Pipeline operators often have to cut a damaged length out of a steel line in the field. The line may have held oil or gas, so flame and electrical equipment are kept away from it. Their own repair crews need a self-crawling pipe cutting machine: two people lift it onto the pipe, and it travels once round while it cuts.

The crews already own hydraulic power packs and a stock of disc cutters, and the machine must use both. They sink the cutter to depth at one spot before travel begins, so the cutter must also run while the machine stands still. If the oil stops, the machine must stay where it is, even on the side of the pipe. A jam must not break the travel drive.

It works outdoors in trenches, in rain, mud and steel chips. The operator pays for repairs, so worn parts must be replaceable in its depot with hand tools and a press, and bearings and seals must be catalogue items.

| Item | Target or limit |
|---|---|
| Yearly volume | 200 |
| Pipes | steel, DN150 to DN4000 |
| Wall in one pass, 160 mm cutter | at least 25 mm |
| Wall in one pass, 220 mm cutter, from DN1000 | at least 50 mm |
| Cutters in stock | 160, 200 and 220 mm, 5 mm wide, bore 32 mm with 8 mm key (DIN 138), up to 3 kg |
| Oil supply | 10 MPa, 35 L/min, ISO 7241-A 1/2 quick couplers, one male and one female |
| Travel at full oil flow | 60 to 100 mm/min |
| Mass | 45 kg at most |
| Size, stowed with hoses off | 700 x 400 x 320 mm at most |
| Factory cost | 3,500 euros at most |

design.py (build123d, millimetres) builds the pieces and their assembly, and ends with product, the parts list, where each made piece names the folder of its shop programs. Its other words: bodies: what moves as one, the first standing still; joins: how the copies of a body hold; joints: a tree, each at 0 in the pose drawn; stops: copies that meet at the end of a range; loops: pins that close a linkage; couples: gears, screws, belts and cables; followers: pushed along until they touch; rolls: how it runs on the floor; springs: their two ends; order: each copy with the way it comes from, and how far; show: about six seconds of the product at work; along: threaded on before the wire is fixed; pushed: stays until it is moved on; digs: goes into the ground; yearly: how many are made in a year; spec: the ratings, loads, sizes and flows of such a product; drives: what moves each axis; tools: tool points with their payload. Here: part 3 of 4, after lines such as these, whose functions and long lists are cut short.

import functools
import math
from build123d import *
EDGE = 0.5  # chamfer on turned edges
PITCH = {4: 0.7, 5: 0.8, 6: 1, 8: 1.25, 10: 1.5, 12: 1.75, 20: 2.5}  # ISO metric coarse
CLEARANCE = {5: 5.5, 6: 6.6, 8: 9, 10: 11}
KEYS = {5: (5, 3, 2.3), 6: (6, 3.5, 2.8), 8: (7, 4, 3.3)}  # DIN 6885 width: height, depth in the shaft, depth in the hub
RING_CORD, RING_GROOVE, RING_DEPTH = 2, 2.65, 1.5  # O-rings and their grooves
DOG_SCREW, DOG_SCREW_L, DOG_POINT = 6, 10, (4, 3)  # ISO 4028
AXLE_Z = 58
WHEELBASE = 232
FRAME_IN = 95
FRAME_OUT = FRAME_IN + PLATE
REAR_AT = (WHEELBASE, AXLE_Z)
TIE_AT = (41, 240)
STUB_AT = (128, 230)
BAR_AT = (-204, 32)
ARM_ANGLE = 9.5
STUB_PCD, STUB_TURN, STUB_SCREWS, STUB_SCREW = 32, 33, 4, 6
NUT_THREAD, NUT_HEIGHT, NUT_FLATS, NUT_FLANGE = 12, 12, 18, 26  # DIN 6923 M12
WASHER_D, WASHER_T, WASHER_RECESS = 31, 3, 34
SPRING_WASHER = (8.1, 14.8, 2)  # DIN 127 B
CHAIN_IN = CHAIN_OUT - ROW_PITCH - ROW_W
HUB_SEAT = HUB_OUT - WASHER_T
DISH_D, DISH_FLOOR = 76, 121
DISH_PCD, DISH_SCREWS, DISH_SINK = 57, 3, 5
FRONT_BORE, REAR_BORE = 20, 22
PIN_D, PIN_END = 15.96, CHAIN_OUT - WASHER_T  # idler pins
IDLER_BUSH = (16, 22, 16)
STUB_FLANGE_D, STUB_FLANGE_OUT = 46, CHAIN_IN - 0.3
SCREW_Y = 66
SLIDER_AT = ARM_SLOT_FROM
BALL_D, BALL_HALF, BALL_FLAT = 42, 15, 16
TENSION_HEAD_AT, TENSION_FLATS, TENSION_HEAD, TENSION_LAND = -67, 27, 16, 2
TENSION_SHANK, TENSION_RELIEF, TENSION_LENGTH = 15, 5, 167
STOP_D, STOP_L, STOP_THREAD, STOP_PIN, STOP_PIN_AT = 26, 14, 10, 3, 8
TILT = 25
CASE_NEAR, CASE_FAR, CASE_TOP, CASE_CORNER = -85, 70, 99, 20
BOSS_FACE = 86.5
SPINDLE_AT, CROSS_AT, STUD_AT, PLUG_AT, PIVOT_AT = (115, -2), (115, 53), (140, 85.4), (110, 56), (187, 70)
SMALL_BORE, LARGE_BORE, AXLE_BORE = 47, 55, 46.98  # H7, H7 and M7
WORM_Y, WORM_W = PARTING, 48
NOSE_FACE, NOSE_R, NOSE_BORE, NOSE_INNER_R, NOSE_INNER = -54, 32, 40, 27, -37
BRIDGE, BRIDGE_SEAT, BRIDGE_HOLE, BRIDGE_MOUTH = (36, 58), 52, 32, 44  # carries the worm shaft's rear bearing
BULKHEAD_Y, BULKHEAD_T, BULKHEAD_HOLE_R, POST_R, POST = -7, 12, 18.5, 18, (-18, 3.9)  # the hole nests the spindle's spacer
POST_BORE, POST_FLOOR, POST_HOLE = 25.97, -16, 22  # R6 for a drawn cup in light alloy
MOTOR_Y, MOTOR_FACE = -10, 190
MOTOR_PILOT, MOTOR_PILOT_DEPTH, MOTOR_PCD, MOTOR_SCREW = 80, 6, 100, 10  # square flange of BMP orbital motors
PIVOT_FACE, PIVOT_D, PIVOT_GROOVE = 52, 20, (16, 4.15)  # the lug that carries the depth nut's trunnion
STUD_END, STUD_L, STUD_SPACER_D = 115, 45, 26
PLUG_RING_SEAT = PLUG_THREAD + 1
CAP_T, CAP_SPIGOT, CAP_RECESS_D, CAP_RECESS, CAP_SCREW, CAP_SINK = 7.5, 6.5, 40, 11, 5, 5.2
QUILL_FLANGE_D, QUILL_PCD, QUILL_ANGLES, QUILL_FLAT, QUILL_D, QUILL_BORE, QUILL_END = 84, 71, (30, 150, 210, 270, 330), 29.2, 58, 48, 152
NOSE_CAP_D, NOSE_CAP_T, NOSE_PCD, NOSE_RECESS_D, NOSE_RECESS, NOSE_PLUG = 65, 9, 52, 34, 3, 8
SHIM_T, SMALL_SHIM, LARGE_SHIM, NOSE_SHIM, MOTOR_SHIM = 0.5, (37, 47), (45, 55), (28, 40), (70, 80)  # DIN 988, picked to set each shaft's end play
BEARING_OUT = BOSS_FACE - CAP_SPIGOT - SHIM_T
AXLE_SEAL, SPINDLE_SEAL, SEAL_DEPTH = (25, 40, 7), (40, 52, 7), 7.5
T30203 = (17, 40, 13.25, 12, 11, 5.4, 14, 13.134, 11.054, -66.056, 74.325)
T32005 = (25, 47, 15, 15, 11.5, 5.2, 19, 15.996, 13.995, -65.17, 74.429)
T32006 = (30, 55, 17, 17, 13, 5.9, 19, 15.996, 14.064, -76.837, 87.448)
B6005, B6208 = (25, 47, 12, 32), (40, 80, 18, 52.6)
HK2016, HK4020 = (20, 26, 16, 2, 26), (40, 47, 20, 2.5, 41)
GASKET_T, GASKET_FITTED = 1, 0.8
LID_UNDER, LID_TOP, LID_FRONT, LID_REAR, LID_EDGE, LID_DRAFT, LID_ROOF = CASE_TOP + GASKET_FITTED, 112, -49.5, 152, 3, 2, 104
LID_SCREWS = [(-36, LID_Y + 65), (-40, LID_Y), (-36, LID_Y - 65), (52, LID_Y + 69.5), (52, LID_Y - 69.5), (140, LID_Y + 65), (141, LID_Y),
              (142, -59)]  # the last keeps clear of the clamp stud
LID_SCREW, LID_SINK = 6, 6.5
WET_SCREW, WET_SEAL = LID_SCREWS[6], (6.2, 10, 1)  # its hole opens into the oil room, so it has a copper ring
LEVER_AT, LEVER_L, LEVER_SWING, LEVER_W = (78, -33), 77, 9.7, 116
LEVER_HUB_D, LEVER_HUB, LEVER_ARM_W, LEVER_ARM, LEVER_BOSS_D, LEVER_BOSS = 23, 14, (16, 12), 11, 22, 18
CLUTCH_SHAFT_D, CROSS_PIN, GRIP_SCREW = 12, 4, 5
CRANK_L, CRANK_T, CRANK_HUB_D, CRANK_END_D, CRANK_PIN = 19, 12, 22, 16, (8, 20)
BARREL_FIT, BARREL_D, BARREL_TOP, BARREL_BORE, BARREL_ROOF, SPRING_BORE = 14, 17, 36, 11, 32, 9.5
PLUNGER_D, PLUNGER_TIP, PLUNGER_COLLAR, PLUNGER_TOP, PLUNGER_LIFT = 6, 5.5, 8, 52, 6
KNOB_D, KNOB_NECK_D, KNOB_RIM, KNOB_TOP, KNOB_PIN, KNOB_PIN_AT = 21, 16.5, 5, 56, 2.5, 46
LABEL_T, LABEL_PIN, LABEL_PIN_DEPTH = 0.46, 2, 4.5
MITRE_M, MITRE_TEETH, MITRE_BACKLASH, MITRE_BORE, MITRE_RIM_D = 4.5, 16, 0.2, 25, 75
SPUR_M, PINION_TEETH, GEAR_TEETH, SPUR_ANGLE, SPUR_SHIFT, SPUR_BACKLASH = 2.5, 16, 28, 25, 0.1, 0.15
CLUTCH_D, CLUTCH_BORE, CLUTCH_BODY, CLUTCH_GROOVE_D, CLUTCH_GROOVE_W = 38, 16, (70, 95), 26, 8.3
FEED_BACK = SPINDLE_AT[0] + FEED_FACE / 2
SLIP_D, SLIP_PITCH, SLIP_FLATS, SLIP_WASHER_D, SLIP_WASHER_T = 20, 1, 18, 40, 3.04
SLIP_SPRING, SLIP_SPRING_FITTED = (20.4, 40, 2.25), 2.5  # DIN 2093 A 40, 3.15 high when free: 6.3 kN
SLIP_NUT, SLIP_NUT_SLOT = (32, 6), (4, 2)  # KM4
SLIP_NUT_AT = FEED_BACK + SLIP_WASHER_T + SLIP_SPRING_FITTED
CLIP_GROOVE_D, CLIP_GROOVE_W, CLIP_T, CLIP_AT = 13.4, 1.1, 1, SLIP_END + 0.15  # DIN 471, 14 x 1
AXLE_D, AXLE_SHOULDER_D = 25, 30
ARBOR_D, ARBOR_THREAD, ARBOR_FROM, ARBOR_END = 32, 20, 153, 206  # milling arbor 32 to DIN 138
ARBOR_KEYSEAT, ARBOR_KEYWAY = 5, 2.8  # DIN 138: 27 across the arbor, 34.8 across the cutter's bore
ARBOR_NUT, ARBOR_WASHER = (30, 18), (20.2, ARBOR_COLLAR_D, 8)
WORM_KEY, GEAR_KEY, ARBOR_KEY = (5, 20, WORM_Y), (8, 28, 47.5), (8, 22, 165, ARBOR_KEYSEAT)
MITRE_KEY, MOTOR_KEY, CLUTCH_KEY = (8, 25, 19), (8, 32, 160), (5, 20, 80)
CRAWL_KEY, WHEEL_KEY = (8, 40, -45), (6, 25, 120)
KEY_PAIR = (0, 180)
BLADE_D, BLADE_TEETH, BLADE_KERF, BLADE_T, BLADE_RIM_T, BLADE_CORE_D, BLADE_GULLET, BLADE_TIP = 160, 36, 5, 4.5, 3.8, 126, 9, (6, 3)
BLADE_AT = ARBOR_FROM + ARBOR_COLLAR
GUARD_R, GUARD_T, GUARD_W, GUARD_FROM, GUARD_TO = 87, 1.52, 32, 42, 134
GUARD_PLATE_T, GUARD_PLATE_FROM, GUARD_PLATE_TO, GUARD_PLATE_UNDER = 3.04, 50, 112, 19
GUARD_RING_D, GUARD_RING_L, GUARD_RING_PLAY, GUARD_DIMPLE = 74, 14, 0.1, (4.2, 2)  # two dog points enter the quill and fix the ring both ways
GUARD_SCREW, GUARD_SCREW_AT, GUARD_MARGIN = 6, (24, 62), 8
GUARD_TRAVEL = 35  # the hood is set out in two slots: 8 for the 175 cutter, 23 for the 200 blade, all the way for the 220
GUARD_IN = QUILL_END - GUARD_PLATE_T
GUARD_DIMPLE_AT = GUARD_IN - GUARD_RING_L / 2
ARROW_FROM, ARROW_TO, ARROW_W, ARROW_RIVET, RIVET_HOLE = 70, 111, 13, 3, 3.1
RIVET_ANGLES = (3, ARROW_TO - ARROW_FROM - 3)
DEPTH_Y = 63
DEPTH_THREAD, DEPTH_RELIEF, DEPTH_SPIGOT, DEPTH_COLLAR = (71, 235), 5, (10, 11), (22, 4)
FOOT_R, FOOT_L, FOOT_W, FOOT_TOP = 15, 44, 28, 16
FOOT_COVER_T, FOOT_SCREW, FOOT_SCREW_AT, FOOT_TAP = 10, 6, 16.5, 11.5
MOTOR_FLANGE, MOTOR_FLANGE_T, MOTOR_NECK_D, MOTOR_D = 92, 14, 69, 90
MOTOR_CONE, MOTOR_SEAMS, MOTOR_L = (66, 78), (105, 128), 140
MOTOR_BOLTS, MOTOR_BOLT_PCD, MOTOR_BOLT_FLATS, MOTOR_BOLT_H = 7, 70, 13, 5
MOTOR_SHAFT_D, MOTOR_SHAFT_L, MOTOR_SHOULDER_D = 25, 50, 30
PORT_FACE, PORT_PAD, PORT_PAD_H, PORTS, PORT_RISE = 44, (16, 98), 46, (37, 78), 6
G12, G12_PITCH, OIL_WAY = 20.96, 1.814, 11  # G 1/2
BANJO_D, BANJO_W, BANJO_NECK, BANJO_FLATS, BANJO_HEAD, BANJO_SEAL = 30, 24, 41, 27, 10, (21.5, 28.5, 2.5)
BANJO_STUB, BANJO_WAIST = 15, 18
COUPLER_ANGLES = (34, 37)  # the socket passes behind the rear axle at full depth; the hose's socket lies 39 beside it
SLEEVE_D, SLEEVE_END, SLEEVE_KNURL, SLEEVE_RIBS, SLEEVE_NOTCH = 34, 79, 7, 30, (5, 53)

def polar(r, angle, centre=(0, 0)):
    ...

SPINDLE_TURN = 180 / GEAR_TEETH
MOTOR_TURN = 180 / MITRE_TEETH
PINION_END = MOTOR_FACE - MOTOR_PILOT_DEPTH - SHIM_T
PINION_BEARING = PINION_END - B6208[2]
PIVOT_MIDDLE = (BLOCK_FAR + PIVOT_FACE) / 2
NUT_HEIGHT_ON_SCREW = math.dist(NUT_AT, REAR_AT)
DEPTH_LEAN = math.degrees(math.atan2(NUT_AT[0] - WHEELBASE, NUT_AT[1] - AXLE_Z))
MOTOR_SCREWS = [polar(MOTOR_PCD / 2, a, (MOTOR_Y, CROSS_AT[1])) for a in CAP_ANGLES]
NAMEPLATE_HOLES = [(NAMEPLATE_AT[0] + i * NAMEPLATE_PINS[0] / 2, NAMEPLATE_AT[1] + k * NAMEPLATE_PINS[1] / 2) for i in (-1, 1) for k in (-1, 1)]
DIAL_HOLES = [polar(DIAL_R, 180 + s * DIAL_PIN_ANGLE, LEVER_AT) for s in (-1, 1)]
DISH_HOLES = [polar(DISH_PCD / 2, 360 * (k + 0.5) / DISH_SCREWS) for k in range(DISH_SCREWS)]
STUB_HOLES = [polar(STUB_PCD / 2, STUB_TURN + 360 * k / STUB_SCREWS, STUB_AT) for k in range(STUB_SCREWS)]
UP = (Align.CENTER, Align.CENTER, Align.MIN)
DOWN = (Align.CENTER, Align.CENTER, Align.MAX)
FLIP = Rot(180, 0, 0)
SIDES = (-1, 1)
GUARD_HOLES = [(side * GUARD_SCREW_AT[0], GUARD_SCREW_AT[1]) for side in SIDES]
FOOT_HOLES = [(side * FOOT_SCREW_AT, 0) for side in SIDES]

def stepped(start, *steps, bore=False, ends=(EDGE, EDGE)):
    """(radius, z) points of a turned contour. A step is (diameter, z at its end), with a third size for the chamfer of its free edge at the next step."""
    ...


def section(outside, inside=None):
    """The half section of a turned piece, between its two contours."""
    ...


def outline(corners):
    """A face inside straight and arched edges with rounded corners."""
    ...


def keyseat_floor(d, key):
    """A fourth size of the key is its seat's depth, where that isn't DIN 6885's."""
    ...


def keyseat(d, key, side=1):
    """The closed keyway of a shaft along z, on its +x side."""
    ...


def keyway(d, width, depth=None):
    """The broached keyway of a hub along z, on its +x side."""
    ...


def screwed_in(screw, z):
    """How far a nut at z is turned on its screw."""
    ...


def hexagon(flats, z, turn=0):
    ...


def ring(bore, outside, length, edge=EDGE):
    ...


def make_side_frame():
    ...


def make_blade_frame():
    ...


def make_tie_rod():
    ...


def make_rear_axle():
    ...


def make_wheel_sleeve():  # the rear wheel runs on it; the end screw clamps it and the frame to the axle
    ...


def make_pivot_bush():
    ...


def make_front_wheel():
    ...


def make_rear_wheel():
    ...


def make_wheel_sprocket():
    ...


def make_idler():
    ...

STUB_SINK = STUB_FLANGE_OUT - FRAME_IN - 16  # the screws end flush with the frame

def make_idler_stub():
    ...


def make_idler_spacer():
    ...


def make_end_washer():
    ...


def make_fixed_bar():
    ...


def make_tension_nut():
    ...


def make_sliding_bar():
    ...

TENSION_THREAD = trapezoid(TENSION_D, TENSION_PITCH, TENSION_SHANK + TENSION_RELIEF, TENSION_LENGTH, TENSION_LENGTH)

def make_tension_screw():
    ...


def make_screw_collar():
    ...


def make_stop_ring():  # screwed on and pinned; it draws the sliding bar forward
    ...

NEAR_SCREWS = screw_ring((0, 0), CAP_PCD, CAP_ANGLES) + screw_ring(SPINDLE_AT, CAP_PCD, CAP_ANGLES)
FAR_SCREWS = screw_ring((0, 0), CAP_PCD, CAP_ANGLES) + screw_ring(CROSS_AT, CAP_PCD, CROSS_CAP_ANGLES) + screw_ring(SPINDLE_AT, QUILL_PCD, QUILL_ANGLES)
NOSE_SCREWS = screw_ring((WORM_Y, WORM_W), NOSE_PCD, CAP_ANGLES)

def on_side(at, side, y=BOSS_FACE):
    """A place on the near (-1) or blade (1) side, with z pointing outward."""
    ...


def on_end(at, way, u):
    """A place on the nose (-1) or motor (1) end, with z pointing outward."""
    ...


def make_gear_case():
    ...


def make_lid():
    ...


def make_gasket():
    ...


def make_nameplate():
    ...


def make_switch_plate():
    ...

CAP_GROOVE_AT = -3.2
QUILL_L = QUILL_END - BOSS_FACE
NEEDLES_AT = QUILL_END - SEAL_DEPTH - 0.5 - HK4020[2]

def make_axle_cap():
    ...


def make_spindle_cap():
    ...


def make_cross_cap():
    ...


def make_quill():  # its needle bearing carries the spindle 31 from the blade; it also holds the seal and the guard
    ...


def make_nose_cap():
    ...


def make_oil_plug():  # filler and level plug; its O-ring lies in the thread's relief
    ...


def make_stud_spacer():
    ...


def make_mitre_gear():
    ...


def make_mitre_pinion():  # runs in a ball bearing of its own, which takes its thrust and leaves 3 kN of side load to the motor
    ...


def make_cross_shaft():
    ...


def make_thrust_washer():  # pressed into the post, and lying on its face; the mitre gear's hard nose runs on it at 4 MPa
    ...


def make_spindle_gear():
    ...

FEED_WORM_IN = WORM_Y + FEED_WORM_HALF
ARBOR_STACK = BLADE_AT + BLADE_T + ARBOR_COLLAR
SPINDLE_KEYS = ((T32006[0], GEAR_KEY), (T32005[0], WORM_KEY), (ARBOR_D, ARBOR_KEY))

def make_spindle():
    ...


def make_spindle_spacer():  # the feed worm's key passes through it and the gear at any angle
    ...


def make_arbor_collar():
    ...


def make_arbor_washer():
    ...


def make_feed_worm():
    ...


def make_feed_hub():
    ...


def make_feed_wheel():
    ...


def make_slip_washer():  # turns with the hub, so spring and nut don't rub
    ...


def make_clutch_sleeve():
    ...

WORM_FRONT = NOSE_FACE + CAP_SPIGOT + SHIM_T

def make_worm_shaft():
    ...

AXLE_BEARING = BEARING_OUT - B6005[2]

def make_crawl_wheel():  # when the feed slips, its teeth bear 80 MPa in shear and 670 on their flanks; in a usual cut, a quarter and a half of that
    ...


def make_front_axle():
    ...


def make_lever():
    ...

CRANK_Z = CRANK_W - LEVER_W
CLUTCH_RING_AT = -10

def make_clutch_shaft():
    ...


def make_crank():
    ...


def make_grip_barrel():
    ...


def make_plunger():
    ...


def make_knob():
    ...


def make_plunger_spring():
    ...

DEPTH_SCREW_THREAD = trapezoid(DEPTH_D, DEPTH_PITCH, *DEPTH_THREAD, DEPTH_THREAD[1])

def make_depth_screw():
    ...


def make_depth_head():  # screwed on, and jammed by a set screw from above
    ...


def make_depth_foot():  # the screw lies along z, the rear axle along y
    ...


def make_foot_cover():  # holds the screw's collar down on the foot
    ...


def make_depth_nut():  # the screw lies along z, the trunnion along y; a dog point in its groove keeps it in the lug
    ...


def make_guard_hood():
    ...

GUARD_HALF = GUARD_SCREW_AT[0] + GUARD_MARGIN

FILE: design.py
def make_guard_plate():
    arch = GUARD_R * (1 - math.cos(math.radians(GUARD_PLATE_TO - GUARD_PLATE_FROM) / 2))
    with BuildPart() as plate:
        with BuildSketch():
            add(outline([(GUARD_HALF, GUARD_PLATE_UNDER, 3), (-GUARD_HALF, GUARD_PLATE_UNDER, 3), (*polar(GUARD_R, GUARD_PLATE_TO), 0, arch), (*polar(GUARD_R, GUARD_PLATE_FROM), 0)]))
            Circle(QUILL_D / 2 + 1, mode=Mode.SUBTRACT)
            with Locations(*[(u, w - GUARD_TRAVEL / 2) for u, w in GUARD_HOLES]):
                SlotOverall(GUARD_TRAVEL + GUARD_SCREW, CLEARANCE[GUARD_SCREW], 90, mode=Mode.SUBTRACT)
        extrude(amount=GUARD_PLATE_T)
    return plate.part


def guard_ring_plan():
    with BuildSketch() as plan:
        Circle(GUARD_RING_D / 2)
        RectangleRounded(2 * GUARD_HALF, GUARD_SCREW_AT[1] + GUARD_MARGIN, GUARD_MARGIN, align=(Align.CENTER, Align.MIN))
        fillet(plan.vertices().filter_by(lambda v: 1 < v.Y < GUARD_RING_D / 2), 2 * GUARD_MARGIN)
    return plan.sketch


def make_guard_ring():  # its tail carries the guard plate
    with BuildPart() as collar:
        extrude(guard_ring_plan(), GUARD_RING_L)
        Hole((QUILL_D + GUARD_RING_PLAY) / 2)
        with Locations(*GUARD_HOLES):
            Hole(GUARD_SCREW / 2)
        with Locations(Pos(0, 0, GUARD_RING_L / 2) * Rot(0, 90, 0)):
            Hole(DOG_SCREW / 2)
    return collar.part


def make_arrow_plate():
    with BuildPart() as plate:
        with BuildSketch(Plane.XZ):
            with Locations((GUARD_R + GUARD_T, 0)):
                Rectangle(LABEL_T, ARROW_W, align=(Align.MIN, Align.CENTER))
        revolve(axis=Axis.Z, revolution_arc=ARROW_TO - ARROW_FROM)
        with Locations(*[Rot(0, 0, a) * Pos(GUARD_R, 0, 0) * Rot(0, 90, 0) for a in RIVET_ANGLES]):
            Hole(RIVET_HOLE / 2, 5)
    return plate.part


# ================================================================ bought parts
def make_blade():
    tip_r, (tip_h, tip_t), step = BLADE_D / 2, BLADE_TIP, 360 / BLADE_TEETH
    with BuildSketch() as tooth:
        with BuildLine():
            Polyline(polar(tip_r - BLADE_GULLET + 2, 0), polar(tip_r - 0.6, 0), polar(tip_r - 2, -0.38 * step), polar(tip_r - BLADE_GULLET + 1, -0.68 * step))
            SagittaArc(polar(tip_r - BLADE_GULLET + 1, -0.68 * step), polar(tip_r - BLADE_GULLET + 2, -step), 1.2)
            Polyline(polar(tip_r - BLADE_GULLET + 2, -step), polar(BLADE_CORE_D / 2, -step), polar(BLADE_CORE_D / 2, 0), polar(tip_r - BLADE_GULLET + 2, 0))
        make_face()
    with BuildPart() as tip:  # brazed carbide, with clearance behind the edge and bevelled corners
        with BuildSketch():
            Polygon((tip_r - tip_h, 0.3), (tip_r, 0.6), (tip_r - 0.7, 0.6 - tip_t), (tip_r - tip_h, 0.3 - tip_t), align=None)
        extrude(amount=BLADE_KERF / 2, both=True)
        chamfer(tip.edges().filter_by(lambda e: e.center().X > tip_r - 0.5 and abs(e.center().Z) > 1), 0.8)
    with BuildPart() as blade:
        with BuildSketch():
            Circle(BLADE_CORE_D / 2 + 1)
            with PolarLocations(0, BLADE_TEETH):
                add(tooth.sketch)
        extrude(amount=BLADE_RIM_T / 2, both=True)
        Cylinder(BLADE_CORE_D / 2, BLADE_T)
        with PolarLocations(0, BLADE_TEETH):
            add(tip.part)
        Hole(ARBOR_D / 2)
        add(keyway(ARBOR_D, ARBOR_KEY[0], ARBOR_KEYWAY), mode=Mode.SUBTRACT)
    return blade.part


def port_place(along):
    """A port on the motor's face, in the motor's coordinates (x points down)."""
    return Pos(-PORT_RISE, -PORT_FACE, along) * Rot(90, 0, 0)


def make_motor():
    seams = [p for z in MOTOR_SEAMS for p in ((MOTOR_D / 2, z - 0.5), (MOTOR_D / 2 - 0.6, z), (MOTOR_D / 2, z + 0.5))]
    with BuildPart() as motor:
        revolve(section([(MOTOR_NECK_D / 2, 0), (MOTOR_NECK_D / 2, MOTOR_CONE[0]), (MOTOR_D / 2, MOTOR_CONE[1]), *seams, (MOTOR_D / 2, MOTOR_L - 2), (MOTOR_D / 2 - 2, MOTOR_L)]), Axis.Z)
        fillet(motor.edges().filter_by(GeomType.CIRCLE).filter_by_position(Axis.Z, MOTOR_CONE[0] - 1, MOTOR_CONE[1] + 1), 6)
        with BuildSketch():
            RectangleRounded(MOTOR_FLANGE, MOTOR_FLANGE, 9)
        extrude(amount=MOTOR_FLANGE_T)
        revolve(section(stepped(-MOTOR_PILOT_DEPTH, (MOTOR_PILOT - 0.04, 0), ends=(1, 0))), Axis.Z)
        with BuildSketch(Plane.XZ):
            with Locations((0, (PORT_PAD[0] + PORT_PAD[1]) / 2)):
                RectangleRounded(PORT_PAD_H, PORT_PAD[1] - PORT_PAD[0], 6)
        extrude(amount=PORT_FACE)
        with Locations((0, -PORT_FACE, 0)):
            Box(MOTOR_D, 10, PORT_PAD[1] * 2, align=(Align.CENTER, Align.MAX, Align.CENTER), mode=Mode.SUBTRACT)
        with BuildSketch(Plane.XY.offset(MOTOR_L)):
            with PolarLocations(MOTOR_BOLT_PCD / 2, MOTOR_BOLTS, 20):
                RegularPolygon(MOTOR_BOLT_FLATS / 2, 6, major_radius=False)
        extrude(amount=MOTOR_BOLT_H)
        with Locations((0, 0, MOTOR_FLANGE_T)), PolarLocations(MOTOR_PCD / 2, 4, 45):
            Hole(CLEARANCE[MOTOR_SCREW] / 2, MOTOR_FLANGE_T)
        with Locations(*[port_place(along) for along in PORTS]):
            Cylinder(G12 / 2, 16, align=DOWN, mode=Mode.SUBTRACT)
        with BuildSketch(Plane.YZ.offset(-PORT_RISE)):  # the oil's way through valve and gerotor
            with BuildLine():
                Polyline((-PORT_FACE, PORTS[0]), (-PORT_FACE + 26, PORTS[0]), (-PORT_FACE + 26, PORTS[1]), (-PORT_FACE, PORTS[1]))
            trace(line_width=OIL_WAY)
        extrude(amount=OIL_WAY / 2, both=True, mode=Mode.SUBTRACT)
        Hole(MOTOR_SHOULDER_D / 2 + 0.02, 12)
    return motor.part


def make_motor_shaft():
    with BuildPart() as shaft:
        revolve(section(stepped(-MOTOR_SHAFT_L, (MOTOR_SHAFT_D - 0.01, -MOTOR_PILOT_DEPTH), (MOTOR_SHOULDER_D, 11.9))), Axis.Z)
        add(keyseat(MOTOR_SHAFT_D, (*MOTOR_KEY[:2], MOTOR_KEY[2] - MOTOR_FACE)), mode=Mode.SUBTRACT)
    return shaft.part


BANJO_GRIP = BANJO_W + 2 * BANJO_SEAL[2]


def make_banjo_bolt():
    with BuildPart() as bolt:
        extrude(hexagon(BANJO_FLATS, 0), BANJO_HEAD)
        revolve(section(stepped(0, (BANJO_D - 1, BANJO_HEAD), ends=(0.5, 2.2))), Axis.Z, mode=Mode.INTERSECT)
        revolve(section(stepped(-BANJO_GRIP - 13, (G12, 0), ends=(1, 0))), Axis.Z)
        with Locations((0, 0, -BANJO_GRIP / 2 + OIL_WAY / 2 + 1)):
            Cylinder(OIL_WAY / 2 + 0.5, BANJO_GRIP + 13, align=DOWN, mode=Mode.SUBTRACT)
        with Locations(Pos(0, 0, -BANJO_GRIP / 2) * Rot(0, 90, 0)):
            Hole(OIL_WAY / 2 - 1)
    return bolt.part


def make_banjo():  # the bolt lies along z, the neck along x
    with BuildPart() as banjo:
        Sphere(BANJO_D / 2 + 2.5)
        Cylinder(BANJO_D / 2 + 1, BANJO_W, mode=Mode.INTERSECT)
        with BuildPart(mode=Mode.PRIVATE) as neck:
            with BuildSketch(Plane.XZ):
                with BuildLine():
                    ends = ((BANJO_W / 2 - 1, BANJO_D / 2 - 3), (BANJO_FLATS / 2, BANJO_NECK - 6))
                    ThreePointArc(ends[0], (BANJO_WAIST / 2, BANJO_NECK / 2), ends[1])
                    Polyline(ends[1], (BANJO_FLATS / 2, BANJO_NECK), (G12 / 2, BANJO_NECK), (G12 / 2, BANJO_NECK + BANJO_STUB), (0, BANJO_NECK + BANJO_STUB), (0, ends[0][1]), ends[0])
                make_face()
            revolve(axis=Axis.Z)
        add(Rot(0, 90, 0) * neck.part)
        Hole(G12 / 2 + 0.1)
        Cylinder(G12 / 2 + 3, BANJO_W - 10, mode=Mode.SUBTRACT)
        with Locations(Rot(0, 90, 0)):
            Cylinder(OIL_WAY / 2, 2 * BANJO_NECK, align=UP, mode=Mode.SUBTRACT)
    return banjo.part


def coupler(steps, mouth):
    """Half of an ISO 7241-A 1/2 quick coupler; its G 1/2 thread opens at z = 0."""
    length = steps[-1][1]
    with BuildPart() as half:
        extrude(hexagon(BANJO_FLATS, 0, 30), 30)
        revolve(section(stepped(0, (BANJO_D - 1, 30), ends=(2, 2))), Axis.Z, mode=Mode.INTERSECT)
        revolve(section(stepped(30, *steps, ends=(0, 1.2))), Axis.Z)
        revolve(section(stepped(0, (G12, 15), (OIL_WAY, length - mouth[1]), (mouth[0], length), bore=True, ends=(0, EDGE))), Axis.Z, mode=Mode.SUBTRACT)
    return half.part


def make_coupler_plug():
    return coupler([(25, 44, 2), (20.5, 55, 1.3), (17.8, 60, 1.3), (20.5, 68)], (13, 3))


def make_coupler_socket():
    with BuildPart() as socket:
        add(coupler([(26, 50, 2), (SLEEVE_D - 1, 58, 1), (SLEEVE_D - 2.5, 68, 1), (SLEEVE_D, SLEEVE_END)], (20.6, 22)))
        with BuildSketch(Plane.XY.offset(SLEEVE_END - SLEEVE_KNURL - 2)):
            with PolarLocations(SLEEVE_D / 2, SLEEVE_RIBS):
                Rectangle(0.8, 0.8, rotation=45)
        extrude(amount=SLEEVE_KNURL, mode=Mode.SUBTRACT)
        with BuildSketch(Plane.YZ.offset(-SLEEVE_D / 2)):  # the sleeve slides back only with this notch at its locking ball
            with Locations((0, SLEEVE_NOTCH[1] - 2)):
                SlotOverall(2 * SLEEVE_NOTCH[0], SLEEVE_NOTCH[0], 90)
        extrude(amount=3, mode=Mode.SUBTRACT)
    return socket.part


def make_banjo_seal():
    with BuildPart() as seal:
        revolve(ring(*BANJO_SEAL, 0), Axis.Z)
    return seal.part


def taper_cup(size):
    _, outside, _, _, width, _, _, angle, _, apex, _ = size
    slope = math.tan(math.radians(angle))
    with BuildPart() as cup:
        revolve(section(stepped(0, (outside, width), ends=(0.8, 0)), [(0.04 - apex * slope, 0), (0.04 + (width - apex) * slope, width)]), Axis.Z)
    return cup.part


def taper_cone(size):
    """The inner ring with its rollers and cage; its back is at z = the bearing's width."""
    bore, outside, total, width, _, roller, count, angle, lean, apex, reach = size
    half, long = math.radians(angle - lean), 0.68 * width
    slope = math.tan(math.radians(lean) - half)
    low, high = total - 0.87 * width, total - 0.19 * width
    r_low, r_high = (low - apex) * slope + 0.05, (high - apex) * slope + 0.05
    cage, flare = (bore + outside) / 4 + 0.2 * roller, 0.41 * width * math.tan(math.radians(lean))
    with BuildPart() as cone:
        with Locations((0, 0, (low + high) / 2)):
            Cone(cage - flare, cage + flare, 0.82 * width)
            Cone(cage - flare - 0.12 * roller, cage + flare - 0.12 * roller, 0.82 * width, mode=Mode.SUBTRACT)
        with Locations(*[Rot(0, 0, 360 * k / count) * Pos(0, 0, apex) * Rot(0, lean, 0) * Pos(0, 0, reach) for k in range(count)]):
            Cone((reach - long / 2) * math.tan(half), (reach + long / 2) * math.tan(half), long)
        revolve(section([(r_low + 0.12 * roller, total - width), (r_low + 0.12 * roller, low), (r_low, low), (r_high, high), (r_high + 0.35 * roller, high), (r_high + 0.35 * roller, total)],
                        stepped(total - width, (bore, total), bore=True, ends=(0.4, 0.7))), Axis.Z)
    return cone.part


def make_worm_bearing_cup():
    return taper_cup(T30203)


def make_worm_bearing_cone():
    return taper_cone(T30203)


def make_small_bearing_cup():
    return taper_cup(T32005)


def make_small_bearing_cone():
    return taper_cone(T32005)


def make_spindle_bearing_cup():
    return taper_cup(T32006)


def make_spindle_bearing_cone():
    return taper_cone(T32006)


def plain_ring(bore, outside, length, edge=0):
    with BuildPart() as part:
        revolve(ring(bore, outside, length, edge), Axis.Z)
    return part.part


def shim(bore, outside):
    return plain_ring(bore + 0.06, outside - 0.2, SHIM_T)


def ball_outer(size):
    """The outer ring with its balls and shields."""
    _, outside, width, inner = size
    lip, gap = 0.425 * outside, inner / 2 + 0.1
    with BuildPart() as outer:
        revolve(section(stepped(0, (outside, width)), [(lip, 0), (lip, 0.5), (gap, 0.5), (gap, width - 0.5), (lip, width - 0.5), (lip, width)]), Axis.Z)
    return outer.part


def ball_inner(size):
    bore, _, width, inner = size
    with BuildPart() as race:
        revolve(section(stepped(0, (inner, width), ends=(0, 0)), stepped(0, (bore, width), bore=True)), Axis.Z)
    return race.part


def make_axle_bearing_outer():
    return ball_outer(B6005)


def make_axle_bearing_inner():
    return ball_inner(B6005)


def make_pinion_bearing_outer():
    return ball_outer(B6208)


def make_pinion_bearing_inner():
    return ball_inner(B6208)


def needle_cup(size):
    bore, outside, length, needle, _ = size
    with BuildPart() as cup:
        Cylinder(outside / 2, length)
        fillet(cup.edges().filter_by(GeomType.CIRCLE), 0.8)
        Cylinder(outside / 2 - 1, length - 2, mode=Mode.SUBTRACT)
        Cylinder(bore / 2 + 0.2 * needle, length, mode=Mode.SUBTRACT)
    return cup.part


def needle_cage(size):
    bore, _, length, needle, count = size
    middle = (bore + needle) / 2
    with BuildPart() as cage:
        Cylinder(middle + 0.25 * needle, length - 2.2)
        Cylinder(middle - 0.2 * needle, length, mode=Mode.SUBTRACT)
        with PolarLocations(middle, count):
            Cylinder(needle / 2 - 0.01, length - 3.4)
    return cage.part


def make_needle_cup():
    return needle_cup(HK2016)


def make_needle_cage():
    return needle_cage(HK2016)


def make_quill_bearing_cup():
    return needle_cup(HK4020)


def make_quill_bearing_cage():
    return needle_cage(HK4020)


def make_slip_spring():
    bore, outside, thickness = SLIP_SPRING
    with BuildPart() as disc:
        revolve(section([(outside / 2, 0), (outside / 2, thickness)], [(bore / 2, SLIP_SPRING_FITTED - thickness), (bore / 2, SLIP_SPRING_FITTED)]), Axis.Z)
    return disc.part


def make_slip_nut():
    (outside, height), (slot_w, slot_depth) = SLIP_NUT, SLIP_NUT_SLOT
    with BuildPart() as nut:
        revolve(section(stepped(0, (outside, height), ends=(1.5, EDGE))), Axis.Z)
        Hole(SLIP_D / 2)
        with PolarLocations(outside / 2, 4):
            Box(2 * slot_depth, slot_w, 2 * height, mode=Mode.SUBTRACT)
    return nut.part


def make_spring_washer():
    with BuildPart() as washer:
        revolve(ring(*SPRING_WASHER, 0.2), Axis.Z)
        Box(SPRING_WASHER[1], 1, 2 * SPRING_WASHER[2], align=(Align.MIN, Align.CENTER, Align.CENTER), mode=Mode.SUBTRACT)
    return washer.part


def make_idler_bush():
    return plain_ring(*IDLER_BUSH, 0.4)


def shaft_seal(size):
    """DIN 3760 A; the air side lies on z = 0."""
    r, h, w = size[0] / 2, (size[1] - size[0]) / 2, size[2]
    case = [(0.93, 0), (1, 0.1), (1, 0.9), (0.93, 1), (0.76, 1), (0.72, 0.95), (0.72, 0.28)]
    lip = [(0.3, 0.28), (0.25, 0.42), (0.3, 0.56), (0.3, 0.76), (0.36, 0.8), (0.36, 0.88), (0.3, 0.95), (0.23, 0.95), (0, 0.72), (0.205, 0.28), (0.22, 0)]
    with BuildPart() as seal:
        with BuildSketch(Plane.XZ):
            Polygon(*[(r + a * h, b * w) for a, b in case], *[(r + a * w, b * w) for a, b in lip], align=None)
        revolve(axis=Axis.Z)
    return seal.part


def make_axle_seal():
    return shaft_seal(AXLE_SEAL)


def make_spindle_seal():
    return shaft_seal(SPINDLE_SEAL)


def o_ring(bore):
    """The O-ring that seals in that bore."""
    with BuildPart() as seal:
        Torus(bore / 2 - RING_DEPTH + RING_CORD / 2, RING_CORD / 2)
    return seal.part


def make_motor_ring():
    with BuildPart() as seal:
        Torus((MOTOR_PILOT + RING_CORD) / 2, RING_CORD / 2)
    return seal.part


def socket_screw(d, length):
    """ISO 4762."""
    head, key = {5: (8.5, 4), 6: (10, 5), 8: (13, 6), 10: (16, 8)}[d]
    with BuildPart() as screw:
        revolve(section(stepped(-length, (d, 0, 0), (head, d), ends=(0.6, d / 10))), Axis.Z)
        extrude(hexagon(key, d), -0.55 * d, mode=Mode.SUBTRACT)
    return screw.part

def set_screw(d, length):
    """ISO 4026."""
    with BuildPart() as screw:
        revolve(section(stepped(-length, (d, 0), ends=(0.6, 0))), Axis.Z)
        extrude(hexagon(d / 2, 0), -min(0.39 * length, 8), mode=Mode.SUBTRACT)
    return screw.part


def make_dog_screw():
    with BuildPart() as screw:
        revolve(section(stepped(-DOG_SCREW_L, (DOG_POINT[0], DOG_POINT[1] - DOG_SCREW_L, 0.6), (DOG_SCREW, 0), ends=(0.2, 0))), Axis.Z)
        extrude(hexagon(DOG_SCREW / 2, 0), -3.5, mode=Mode.SUBTRACT)
    return screw.part


def make_guard_screw():
    """ISO 7380 M6 x 16."""
    with BuildPart() as screw:
        with BuildSketch(Plane.XZ):
            with BuildLine():
                Polyline((2.1, 3.3), (0, 3.3), (0, -16), (GUARD_SCREW / 2 - 0.6, -16), (GUARD_SCREW / 2, -15.4), (GUARD_SCREW / 2, 0), (5.25, 0), (5.25, 0.5))
                SagittaArc((2.1, 3.3), (5.25, 0.5), 0.4)
            make_face()
        revolve(axis=Axis.Z)
        extrude(hexagon(4, 3.3), -2.1, mode=Mode.SUBTRACT)
    return screw.part


def hex_body(flats, height):
    with BuildPart() as body:
        extrude(hexagon(flats, 0), height)
        revolve(section(stepped(0, (1.16 * flats, height), ends=(0.08 * flats, 0.08 * flats))), Axis.Z, mode=Mode.INTERSECT)
    return body.part


def hex_nut(d, flats, height):
    with BuildPart() as nut:
        add(hex_body(flats, height))
        Hole(d / 2)
    return nut.part


def make_nose_plug():
    with BuildPart() as bolt:
        add(hex_body(13, 5.3))
        revolve(section(stepped(-10, (NOSE_PLUG, 0), ends=(0.6, 0))), Axis.Z)
    return bolt.part


def make_flange_nut():
    with BuildPart() as nut:
        add(hex_body(NUT_FLATS, NUT_HEIGHT))
        revolve(section([(NUT_FLANGE / 2, 0), (NUT_FLANGE / 2, 1.8), (NUT_FLATS / 2 - 0.1, 3.6)]), Axis.Z)
        Hole(NUT_THREAD / 2)
    return nut.part


def parallel_key(width, length):
    with BuildPart() as key:
        with BuildSketch():
            SlotOverall(length, width)
        extrude(amount=KEYS[width][0])
        chamfer(key.edges().group_by(Axis.Z)[0] + key.edges().group_by(Axis.Z)[-1], 0.3)
    return key.part


def spring_pin(d, length):
    """ISO 8752, about its middle."""
    with BuildPart() as pin:
        revolve(section(stepped(-length / 2, (d, length / 2), ends=(0.1 * d, 0.1 * d)), [(0.3 * d, -length / 2), (0.3 * d, length / 2)]), Axis.Z)
        with Locations((0, -d / 2, 0)):
            Box(0.12 * d, d, length, mode=Mode.SUBTRACT)
    return pin.part


def make_crank_pin():
    with BuildPart() as pin:
        revolve(section(stepped(0, CRANK_PIN, ends=(0.8, 0.8))), Axis.Z)
    return pin.part


def round_head(d, height, z=0, way=1):
    with BuildSketch(Plane.XZ) as head:
        with BuildLine():
            TangentArc((0, z + way * height), (d / 2, z), tangent=(1, 0))
            Polyline((d / 2, z), (0, z), (0, z + way * height))
        make_face()
    return head.sketch


def make_label_pin():
    with BuildPart() as pin:
        revolve(round_head(3.5, 1.2), Axis.Z)
        revolve(section(stepped(-4, (LABEL_PIN, 0), ends=(0.3, 0))), Axis.Z)
    return pin.part


RIVET_GRIP = GUARD_T + LABEL_T + 0.02


def make_rivet():
    with BuildPart() as rivet:
        revolve(round_head(5.2, 1.8), Axis.Z)
        Cylinder(ARROW_RIVET / 2, RIVET_GRIP, align=DOWN)
        revolve(round_head(5.2, 1.8, -RIVET_GRIP, -1), Axis.Z)
    return rivet.part


def make_circlip():
    inner = CLIP_GROOVE_D / 2
    with BuildPart() as clip:
        with BuildSketch():
            with Locations((0, 0.4)):
                Circle(inner + 1.7)
            with Locations((0, -inner - 1)):
                RectangleRounded(10, 4.4, 1)
            Circle(inner, mode=Mode.SUBTRACT)
            Rectangle(3.3, 3 * inner, align=(Align.CENTER, Align.MAX), mode=Mode.SUBTRACT)
            with Locations((-3.35, -inner - 1.2), (3.35, -inner - 1.2)):
                Circle(0.85, mode=Mode.SUBTRACT)
        extrude(amount=CLIP_T)
    return clip.part


# ================================================================ places
CASE = Pos(0, 0, AXLE_Z) * Rot(0, -TILT, 0)
ARM = Pos(BAR_AT[0], 0, BAR_AT[1]) * Rot(0, -ARM_ANGLE, 0)
AXLE = CASE * on_side((0, 0), 1, 0)
CROSS = CASE * on_side(CROSS_AT, 1, 0)
SPINDLE_AXIS = CASE * on_side(SPINDLE_AT, 1, 0)
SPINDLE_PLACE = SPINDLE_AXIS * Rot(0, 0, SPINDLE_TURN)
WORM = CASE * on_end((WORM_Y, WORM_W), 1, 0)
MOTOR_AXIS = CASE * on_end((MOTOR_Y, CROSS_AT[1]), 1, 0)
MOTOR = MOTOR_AXIS * Pos(0, 0, MOTOR_FACE)
MOTOR_SHAFT = MOTOR_AXIS * Rot(0, 0, MOTOR_TURN)
LEVER = CASE * Pos(*LEVER_AT, LEVER_W) * Rot(0, 0, 180 + LEVER_SWING)
GRIP = LEVER * Pos(LEVER_L, 0, 0)
CRANK = LEVER * Pos(0, 0, CRANK_Z) * Rot(0, 0, 90)
DEPTH = Pos(WHEELBASE, DEPTH_Y, AXLE_Z) * Rot(0, DEPTH_LEAN, 0)
DEPTH_NUT = DEPTH * Pos(0, 0, NUT_HEIGHT_ON_SCREW)
DEPTH_SCREW = DEPTH * Rot(0, 0, -screwed_in(DEPTH_SCREW_THREAD, NUT_HEIGHT_ON_SCREW))
GUARD = SPINDLE_AXIS * Pos(0, 0, GUARD_IN)
HOOD = GUARD * Rot(0, 0, -GUARD_TO)
ARROW = GUARD * Pos(0, 0, GUARD_W / 2) * Rot(0, 0, -ARROW_TO)
GUARD_COLLAR = GUARD * FLIP
DIMPLES = [SPINDLE_AXIS * Pos(0, 0, GUARD_DIMPLE_AT) * Rot(0, 90 * side, 0) * Pos(0, 0, QUILL_D / 2 - GUARD_DIMPLE[1]) for side in SIDES]
FRONTS = [CASE * on_side((0, 0), side, 0) for side in SIDES]
REARS = [on_side(REAR_AT, side, 0) for side in SIDES]
STUBS = [on_side(STUB_AT, side, 0) * Rot(0, 0, -side * STUB_TURN) for side in SIDES]
SLIDERS = [ARM * on_side((SLIDER_AT, 0), side, 0) for side in SIDES]
TENSIONERS = [ARM * on_end((side * SCREW_Y, 0), 1, TENSION_HEAD_AT) for side in SIDES]
TENSION_NUT_AT = -TENSION_HEAD_AT - BALL_FLAT
BANJOS = [MOTOR * port_place(along) * Rot(0, 0, angle) for along, angle in zip(PORTS, COUPLER_ANGLES)]
OUTLETS = [place * Pos(BANJO_NECK + BANJO_SEAL[2], 0, BANJO_GRIP / 2) * Rot(0, 90, 0) for place in BANJOS]
CAP_SEATS = [*[CASE * on_side(at, -1) for at in NEAR_SCREWS], *[CASE * on_side(at, 1) for at in FAR_SCREWS], *[CASE * on_end(at, -1, NOSE_FACE) for at in NOSE_SCREWS]]
SMALL_CAPS = [CASE * on_side(at, side) for at, side in (((0, 0), -1), ((0, 0), 1), (SPINDLE_AT, -1), (CROSS_AT, 1))]
QUILL_PLACE = CASE * on_side(SPINDLE_AT, 1)
NOSE = CASE * on_end((WORM_Y, WORM_W), -1, NOSE_FACE)
WORM_BEARINGS = [WORM * Pos(0, 0, WORM_FRONT), WORM * Pos(0, 0, BRIDGE_SEAT) * FLIP]
SMALL_BEARINGS = [SPINDLE_PLACE * Pos(0, 0, -BEARING_OUT), CROSS * Pos(0, 0, BEARING_OUT) * FLIP]
LARGE_BEARING = SPINDLE_PLACE * Pos(0, 0, BEARING_OUT) * FLIP
END_SEATS = [*[p * Pos(0, 0, HUB_SEAT) for p in FRONTS], *[p * Pos(0, 0, HUB_SEAT + 0.15) for p in REARS], *[p * Pos(0, 0, PIN_END) for p in STUBS + SLIDERS], SPINDLE_PLACE * Pos(0, 0, -BEARING_OUT) * FLIP]


def key_place(shaft, d, key, side=1):
    return shaft * Pos(keyseat_floor(d, key), 0, side * key[2]) * Rot(0, 90, 0)


def key_places(shaft, d, key):
    return [key_place(shaft * Rot(0, 0, turn), d, key) for turn in KEY_PAIR]


if __name__ == "__main__":
    flange_nut, end_washer, sprocket, idler = make_flange_nut(), make_end_washer(), make_wheel_sprocket(), make_idler()
    m5x10, m6x16, m8x16 = socket_screw(5, 10), socket_screw(6, 16), socket_screw(8, 16)

    def copies(piece, places):
        return [place * piece for place in places]

    assembly = Compound(children=[
        Pos(0, -FRAME_IN, 0) * Rot(90, 0, 0) * make_side_frame(),  # Side frame-1
        Pos(0, FRAME_OUT, 0) * Rot(90, 0, 0) * make_blade_frame(),  # Blade frame-1
        on_side(TIE_AT, 1, 0) * make_tie_rod(),  # Tie rod-1
        REARS[1] * make_rear_axle(),  # Rear axle-1
        *copies(make_pivot_bush(), FRONTS),  # Pivot bush
        *copies(make_wheel_sleeve(), REARS),  # Wheel sleeve
        *copies(flange_nut, [place * on_side(at, side, FRAME_OUT) for place, at in ((Pos(), TIE_AT), (Pos(), BAR_AT), (CASE, STUD_AT)) for side in SIDES]),  # Flange nut
        *copies(make_front_wheel(), FRONTS),  # Front wheel
        *copies(make_rear_wheel(), REARS),  # Rear wheel
        *copies(sprocket, FRONTS + REARS),  # Wheel sprocket
        *copies(m5x10, [p * Pos(*hole, DISH_FLOOR - DISH_SINK) for p in FRONTS + REARS for hole in DISH_HOLES]),  # Sprocket screw
        *copies(make_idler_stub(), STUBS),  # Idler stub
        *copies(m6x16, [on_side(at, side, STUB_FLANGE_OUT - STUB_SINK) for side in SIDES for at in STUB_HOLES]),  # Stub screw
        *copies(idler, STUBS + SLIDERS),  # Idler
        *copies(make_idler_bush(), [p * Pos(0, 0, CHAIN_IN + 0.8) for p in STUBS + SLIDERS]),  # Idler bush
        *copies(make_idler_spacer(), [p * Pos(0, 0, FRAME_OUT + 0.2) for p in SLIDERS]),  # Idler spacer
        *copies(end_washer, END_SEATS),  # End washer
        *copies(make_spring_washer(), [p * Pos(0, 0, WASHER_T) for p in END_SEATS[:-1]]),  # Spring washer
        *copies(m8x16, [*[p * Pos(0, 0, WASHER_T + SPRING_WASHER[2]) for p in END_SEATS[:-1]], END_SEATS[-1] * Pos(0, 0, WASHER_T)]),  # End screw
        ARM * on_side((0, 0), 1, 0) * make_fixed_bar(),  # Fixed bar-1
        SLIDERS[1] * make_sliding_bar(),  # Sliding bar-1
        *copies(make_tension_screw(), TENSIONERS),  # Tension screw
        *copies(make_tension_nut(), [p * Pos(0, 0, TENSION_NUT_AT) * Rot(0, 0, screwed_in(TENSION_THREAD, TENSION_NUT_AT)) for p in TENSIONERS]),  # Tension nut
        *copies(make_screw_collar(), TENSIONERS),  # Screw collar
        *copies(make_stop_ring(), [p * Pos(0, 0, TENSION_LENGTH) for p in TENSIONERS]),  # Stop ring
        *copies(spring_pin(STOP_PIN, 24), [p * Pos(0, 0, TENSION_LENGTH + STOP_PIN_AT) * Rot(90, 0, 0) for p in TENSIONERS]),  # Ring pin
        CASE * make_gear_case(),  # Gear case-1
        CASE * Pos(0, 0, CASE_TOP - (GASKET_T - GASKET_FITTED) / 2) * make_gasket(),  # Gasket-1
        CASE * make_lid(),  # Lid-1
        *copies(m6x16, [CASE * Pos(u, y, LID_TOP - LID_SINK) for u, y in LID_SCREWS]),  # Lid screw
        CASE * Pos(*WET_SCREW, LID_TOP - LID_SINK - WET_SEAL[2]) * plain_ring(*WET_SEAL),  # Lid screw seal-1
        CASE * Pos(0, 0, LID_TOP) * make_nameplate(),  # Nameplate-1
        CASE * Pos(0, 0, LID_TOP) * make_switch_plate(),  # Switch plate-1
        *copies(make_label_pin(), [CASE * Pos(u, y, LID_TOP + LABEL_T) for u, y in NAMEPLATE_HOLES + DIAL_HOLES]),  # Plate pin
        *copies(make_axle_cap(), SMALL_CAPS[:2]),  # Axle cap
        SMALL_CAPS[2] * make_spindle_cap(),  # Spindle cap-1
        SMALL_CAPS[3] * make_cross_cap(),  # Cross shaft cap-1
        QUILL_PLACE * make_quill(),  # Quill-1
        NOSE * make_nose_cap(),  # Nose cap-1
        NOSE * Pos(0, 0, NOSE_CAP_T) * plain_ring(8.2, 14, 1),  # Plug seal-1
        NOSE * Pos(0, 0, NOSE_CAP_T + 1) * make_nose_plug(),  # Nose plug-1
        *copies(m5x10, [p * Pos(0, 0, CAP_T - CAP_SINK) for p in CAP_SEATS]),  # Cap screw
        *copies(o_ring(SMALL_BORE), [p * Pos(0, 0, CAP_GROOVE_AT) for p in SMALL_CAPS]),  # Cap O-ring
        QUILL_PLACE * Pos(0, 0, CAP_GROOVE_AT) * o_ring(LARGE_BORE),  # Quill O-ring-1
        NOSE * Pos(0, 0, CAP_GROOVE_AT) * o_ring(NOSE_BORE),  # Nose O-ring-1
        *copies(shim(*SMALL_SHIM), [p * Pos(0, 0, -CAP_SPIGOT - SHIM_T) for p in SMALL_CAPS]),  # Cap shim
        QUILL_PLACE * Pos(0, 0, -CAP_SPIGOT - SHIM_T) * shim(*LARGE_SHIM),  # Quill shim-1
        NOSE * Pos(0, 0, -CAP_SPIGOT - SHIM_T) * shim(*NOSE_SHIM),  # Nose shim-1
        *copies(make_axle_seal(), [p * Pos(0, 0, CAP_T - SEAL_DEPTH + AXLE_SEAL[2]) * FLIP for p in SMALL_CAPS[:2]]),  # Axle seal
        QUILL_PLACE * Pos(0, 0, QUILL_L - SEAL_DEPTH + SPINDLE_SEAL[2]) * FLIP * make_spindle_seal(),  # Spindle seal-1
        CASE * on_side(PLUG_AT, -1) * make_oil_plug(),  # Oil plug-1
        CASE * on_side(PLUG_AT, -1, BOSS_FACE - RING_GROOVE / 2) * o_ring(PLUG_RING_SEAT),  # Plug O-ring-1
        *copies(set_screw(NUT_THREAD, STUD_L), [CASE * on_side(STUD_AT, side, STUD_END) for side in SIDES]),  # Clamp stud
        *copies(make_stud_spacer(), [CASE * on_side(STUD_AT, side) for side in SIDES]),  # Stud spacer
        MOTOR * make_motor(),  # Hydraulic motor-1
        MOTOR * Pos(0, 0, -RING_DEPTH / 2) * make_motor_ring(),  # Motor O-ring-1
        MOTOR_SHAFT * Pos(0, 0, MOTOR_FACE) * make_motor_shaft(),  # Motor shaft-1
        *copies(socket_screw(10, 30), [CASE * on_end(at, 1, MOTOR_FACE + MOTOR_FLANGE_T) for at in MOTOR_SCREWS]),  # Motor screw
        *copies(make_banjo_seal(), [p * Pos(0, 0, z) for p in BANJOS for z in (0, BANJO_GRIP - BANJO_SEAL[2])] + [p * FLIP for p in OUTLETS]),  # Banjo seal
        *copies(make_banjo(), [p * Pos(0, 0, BANJO_GRIP / 2) for p in BANJOS]),  # Banjo
        *copies(make_banjo_bolt(), [p * Pos(0, 0, BANJO_GRIP) for p in BANJOS]),  # Banjo bolt
        OUTLETS[0] * make_coupler_socket(),  # Coupler socket-1
        OUTLETS[1] * make_coupler_plug(),  # Coupler plug-1
        key_place(MOTOR_SHAFT, MOTOR_SHAFT_D, MOTOR_KEY) * parallel_key(*MOTOR_KEY[:2]),  # Motor key-1
        MOTOR_SHAFT * Pos(0, 0, CROSS_AT[0]) * make_mitre_pinion(),  # Mitre pinion-1
        MOTOR_SHAFT * Pos(0, 0, PINION_BEARING) * make_pinion_bearing_outer(),  # Pinion bearing outer ring-1
        MOTOR_SHAFT * Pos(0, 0, PINION_BEARING) * make_pinion_bearing_inner(),  # Pinion bearing inner ring-1
        MOTOR_AXIS * Pos(0, 0, PINION_END) * shim(*MOTOR_SHIM),  # Motor shim-1
        CROSS * make_cross_shaft(),  # Cross shaft-1
        CROSS * Pos(0, 0, MOTOR_Y) * make_mitre_gear(),  # Mitre gear-1
        *copies(parallel_key(*MITRE_KEY[:2]), key_places(CROSS, MITRE_BORE, MITRE_KEY)),  # Mitre key
        CROSS * Pos(0, 0, POST[1]) * make_thrust_washer(),  # Thrust washer-1
        CROSS * Pos(0, 0, POST_FLOOR + HK2016[2] / 2) * make_needle_cup(),  # Needle bearing cup-1
        CROSS * Pos(0, 0, POST_FLOOR + HK2016[2] / 2) * make_needle_cage(),  # Needle bearing needles-1
        *copies(make_small_bearing_cup(), SMALL_BEARINGS),  # Taper bearing 32005 cup
        *copies(make_small_bearing_cone(), SMALL_BEARINGS),  # Taper bearing 32005 cone
        LARGE_BEARING * make_spindle_bearing_cup(),  # Taper bearing 32006 cup-1
        LARGE_BEARING * make_spindle_bearing_cone(),  # Taper bearing 32006 cone-1
        SPINDLE_PLACE * make_spindle(),  # Spindle-1
        SPINDLE_PLACE * Pos(0, 0, NEEDLES_AT + HK4020[2] / 2) * make_quill_bearing_cup(),  # Quill bearing cup-1
        SPINDLE_PLACE * Pos(0, 0, NEEDLES_AT + HK4020[2] / 2) * make_quill_bearing_cage(),  # Quill bearing needles-1
        *copies(parallel_key(*GEAR_KEY[:2]), key_places(SPINDLE_PLACE, *SPINDLE_KEYS[0])),  # Gear key
        key_place(SPINDLE_PLACE, *SPINDLE_KEYS[1]) * parallel_key(*WORM_KEY[:2]),  # Worm key-1
        key_place(SPINDLE_PLACE, *SPINDLE_KEYS[2]) * parallel_key(*ARBOR_KEY[:2]),  # Spindle key-1
        SPINDLE_PLACE * make_spindle_gear(),  # Spindle gear-1
        SPINDLE_PLACE * Pos(0, 0, FEED_WORM_IN) * make_spindle_spacer(),  # Spindle spacer-1
        SPINDLE_PLACE * make_feed_worm(),  # Feed worm-1
        *copies(make_arbor_collar(), [SPINDLE_PLACE * Pos(0, 0, y) for y in (ARBOR_FROM, BLADE_AT + BLADE_T)]),  # Arbor collar
        SPINDLE_PLACE * Pos(0, 0, ARBOR_STACK) * make_arbor_washer(),  # Arbor washer-1
        SPINDLE_PLACE * Pos(0, 0, BLADE_AT + BLADE_T / 2) * make_blade(),  # Blade-1
        SPINDLE_PLACE * Pos(0, 0, ARBOR_STACK + ARBOR_WASHER[2]) * hex_nut(ARBOR_THREAD, *ARBOR_NUT),  # Arbor nut-1
        WORM * make_worm_shaft(),  # Worm shaft-1
        *copies(make_worm_bearing_cup(), WORM_BEARINGS),  # Taper bearing 30203 cup
        *copies(make_worm_bearing_cone(), WORM_BEARINGS),  # Taper bearing 30203 cone
        *copies(parallel_key(*CLUTCH_KEY[:2]), key_places(WORM, CLUTCH_BORE, CLUTCH_KEY)),  # Clutch key
        WORM * make_clutch_sleeve(),  # Clutch sleeve-1
        WORM * make_feed_hub(),  # Feed hub-1
        WORM * make_feed_wheel(),  # Feed wheel-1
        WORM * Pos(0, 0, FEED_BACK) * make_slip_washer(),  # Slip washer-1
        WORM * Pos(0, 0, FEED_BACK + SLIP_WASHER_T) * make_slip_spring(),  # Slip spring-1
        WORM * Pos(0, 0, SLIP_NUT_AT + SLIP_NUT[1]) * FLIP * make_slip_nut(),  # Slip nut-1
        WORM * Pos(0, 0, CLIP_AT + 0.05) * make_circlip(),  # Circlip-1
        AXLE * make_front_axle(),  # Front axle-1
        key_place(AXLE, AXLE_D, CRAWL_KEY) * parallel_key(*CRAWL_KEY[:2]),  # Axle key-1
        AXLE * make_crawl_wheel(),  # Crawl wheel-1
        *copies(make_axle_bearing_outer(), [p * Pos(0, 0, AXLE_BEARING) for p in FRONTS]),  # Axle bearing outer ring
        *copies(make_axle_bearing_inner(), [p * Pos(0, 0, AXLE_BEARING) for p in FRONTS]),  # Axle bearing inner ring
        *copies(parallel_key(*WHEEL_KEY[:2]), [key_place(AXLE, FRONT_BORE, WHEEL_KEY, side) for side in SIDES]),  # Wheel key
        LEVER * make_lever(),  # Lever-1
        LEVER * make_clutch_shaft(),  # Clutch shaft-1
        LEVER * Pos(0, 0, CLUTCH_RING_AT) * o_ring(CLUTCH_SHAFT_D),  # Lever O-ring-1
        CRANK * make_crank(),  # Crank-1
        CRANK * Pos(CRANK_L, 0, CRANK_T - CRANK_PIN[1]) * make_crank_pin(),  # Crank pin-1
        *copies(spring_pin(CROSS_PIN, 20), [LEVER * Pos(0, 0, LEVER_HUB / 2) * Rot(90, 0, 0), CRANK * Pos(0, 0, CRANK_T / 2) * Rot(90, 0, 0)]),  # Lever pin
        GRIP * make_grip_barrel(),  # Grip barrel-1
        GRIP * Pos(0, -BARREL_FIT / 2 - 4, LEVER_BOSS / 2) * Rot(90, 0, 0) * set_screw(5, 4),  # Grip set screw-1
        GRIP * make_plunger(),  # Plunger-1
        GRIP * Pos(0, 0, PLUNGER_COLLAR) * make_plunger_spring(),  # Plunger spring-1
        GRIP * make_knob(),  # Knob-1
        GRIP * Pos(0, 0, KNOB_PIN_AT) * Rot(90, 0, 0) * spring_pin(KNOB_PIN, 16),  # Knob pin-1
        DEPTH_SCREW * make_depth_screw(),  # Depth screw-1
        DEPTH * Pos(0, 0, DEPTH_THREAD[1]) * make_depth_head(),  # Depth head-1
        DEPTH * Pos(0, 0, DEPTH_THREAD[1] + DEPTH_SPIGOT[1] + 10) * set_screw(DEPTH_SPIGOT[0], 10),  # Head set screw-1
        DEPTH * make_depth_foot(),  # Depth foot-1
        DEPTH * Pos(0, 0, FOOT_TOP) * make_foot_cover(),  # Foot cover-1
        *copies(socket_screw(FOOT_SCREW, 20), [DEPTH * Pos(*hole, FOOT_TOP + FOOT_COVER_T) for hole in FOOT_HOLES]),  # Foot screw
        DEPTH_NUT * make_depth_nut(),  # Depth nut-1
        CASE * Pos(PIVOT_AT[0], PIVOT_MIDDLE, PIVOT_AT[1] + PIVOT_GROOVE[0] / 2 + 0.3 + DOG_SCREW_L) * make_dog_screw(),  # Pivot set screw-1
        GUARD_COLLAR * make_guard_ring(),  # Guard ring-1
        *copies(make_dog_screw(), [p * Pos(0, 0, DOG_SCREW_L) for p in DIMPLES]),  # Guard set screw
        *copies(make_guard_screw(), [GUARD * Pos(u, -w, GUARD_PLATE_T) for u, w in GUARD_HOLES]),  # Guard screw
        GUARD * Pos(0, 0, GUARD_PLATE_T) * FLIP * make_guard_plate(),  # Guard plate-1
        HOOD * make_guard_hood(),  # Guard hood-1
        ARROW * make_arrow_plate(),  # Arrow plate-1
        *copies(make_rivet(), [ARROW * Rot(0, 0, a) * Pos(GUARD_R + GUARD_T + LABEL_T, 0, 0) * Rot(0, 90, 0) for a in RIVET_ANGLES]),  # Rivet
    ])


# ================================================================ product
def at(place, x=0, y=0, z=0):
    return [round(v, 3) for v in (place * Pos(x, y, z)).position]


def way(place, x=0, y=0, z=1):
    return [round(v, 6) for v in (place * Pos(x, y, z)).position - place.position]


def n(name, *numbers):
    return [f"{name}-{k}" for k in numbers or (1,)]


def thread(male, d, start, end, pitch=None, **more):
    start, end = ([0, 0, p] if isinstance(p, (int, float)) else list(p) for p in (start, end))
    return {"male": male, "d": d, "pitch": pitch or PITCH[d], "from": start, "to": end, **more}


def made(name, material, finish, *threads):
    return {name: {"folder": name.lower().replace(" ", "_"), "material": material, "finish": finish, **({"threads": list(threads)} if threads else {})}}


def bought(name, what, material=None, finish=None, grams=None, *threads, **more):
    words = {"bought": what, "material": material, "finish": finish, "grams": grams, "threads": list(threads), **more}
    return {name: {word: value for word, value in words.items() if value}}


def key_piece(name, key, steel):
    width, length = key[:2]
    return bought(name, f"parallel key DIN6885 A {width} x {KEYS[width][0]} x {length}, {steel}", steel, "bright steel")


def shim_piece(name, size):
    return bought(name, f"shim ring {size[0]} x {size[1]} x {SHIM_T}, steel, DIN 988", "steel strip, cold rolled", "steel")


def pin_piece(name, d, length):
    return bought(name, f"slotted spring pin ISO 8752 {d} x {length}, heavy duty", "spring steel", BLACK)


def taper_pieces(number, size, cup, cone):
    what = f"taper roller bearing {number}, {size[0]} x {size[1]} x {size[2]}"
    return {**bought(f"Taper bearing {number} cup", what, BEARING_STEEL, GROUND, cup), **bought(f"Taper bearing {number} cone", what, BEARING_STEEL, GROUND, cone)}


def joint(name, kind, on, place, axis=None, **more):
    return {"name": name, "type": kind, "on": on, "moves": name, "at": at(place), "axis": axis or way(place), **more}


def put(copies, direction, travel):
    return {"put": copies, "from": direction, "travel": travel}


def led(copies, *moves):
    """Put into the gear case along these moves (u, y, w), read from its place outward."""
    return {"put": copies, "path": [way(CASE, *move) for move in moves]}


def group(name, *steps):
    return {"group": name, "steps": list(steps)}


S235, S355, C45, CRMO, CASE_STEEL, BRONZE, ALLOY = "mild steel S235", "structural steel S355", "steel C45", "alloy steel 42CrMo4", "case-hardening steel 16MnCr5", "phosphor bronze", "aluminium A356"
BEARING_STEEL, LABEL_SHEET, ALLOY_BAR = "bearing steel 100Cr6", "aluminium 1050-H14", "aluminium 6061-T6"
ORANGE, GOLD, ZINC, BLACK, GROUND = "#f56a0f paint", "#b8a05a zinc steel", "zinc steel", "blackened steel", "ground steel"  # gold: zinc, yellow passivated
ORBITAL_MOTOR = "orbital hydraulic motor BMP 125, 125 ml, 10 MPa, 35 L/min, 191 N m, square flange, shaft 25, ports G1/2"
NEEDLE_BEARING, QUILL_BEARING = "drawn cup needle bearing HK2016, 20 x 26 x 16", "drawn cup needle bearing HK4020, 40 x 47 x 20"
PINION_BALLS = "deep groove ball bearing 6208, 40 x 80 x 18"
NEAR, FAR, ABOVE, BELOW = [0, -1, 0], [0, 1, 0], way(CASE), way(CASE, z=-1)
REAR, FRONT = way(CASE, 1, 0, 0), way(CASE, -1, 0, 0)
OUTWARD = {1: NEAR, 2: FAR}

BLADE_RATIO = PINION_TEETH / GEAR_TEETH  # 266 rpm at the motor, 152 rpm at the blade
MOTOR_RPM, MOTOR_TORQUE, OIL_BAR = 266, 191, 100
BLADE_TORQUE = round(0.94 * MOTOR_TORQUE / BLADE_RATIO)  # the pack's relief valve lets it rise no higher
CHAIN_PULL = 4000  # on one front idler, with 13 N m on its tension screw; the sliding bar bears three times that, estimated
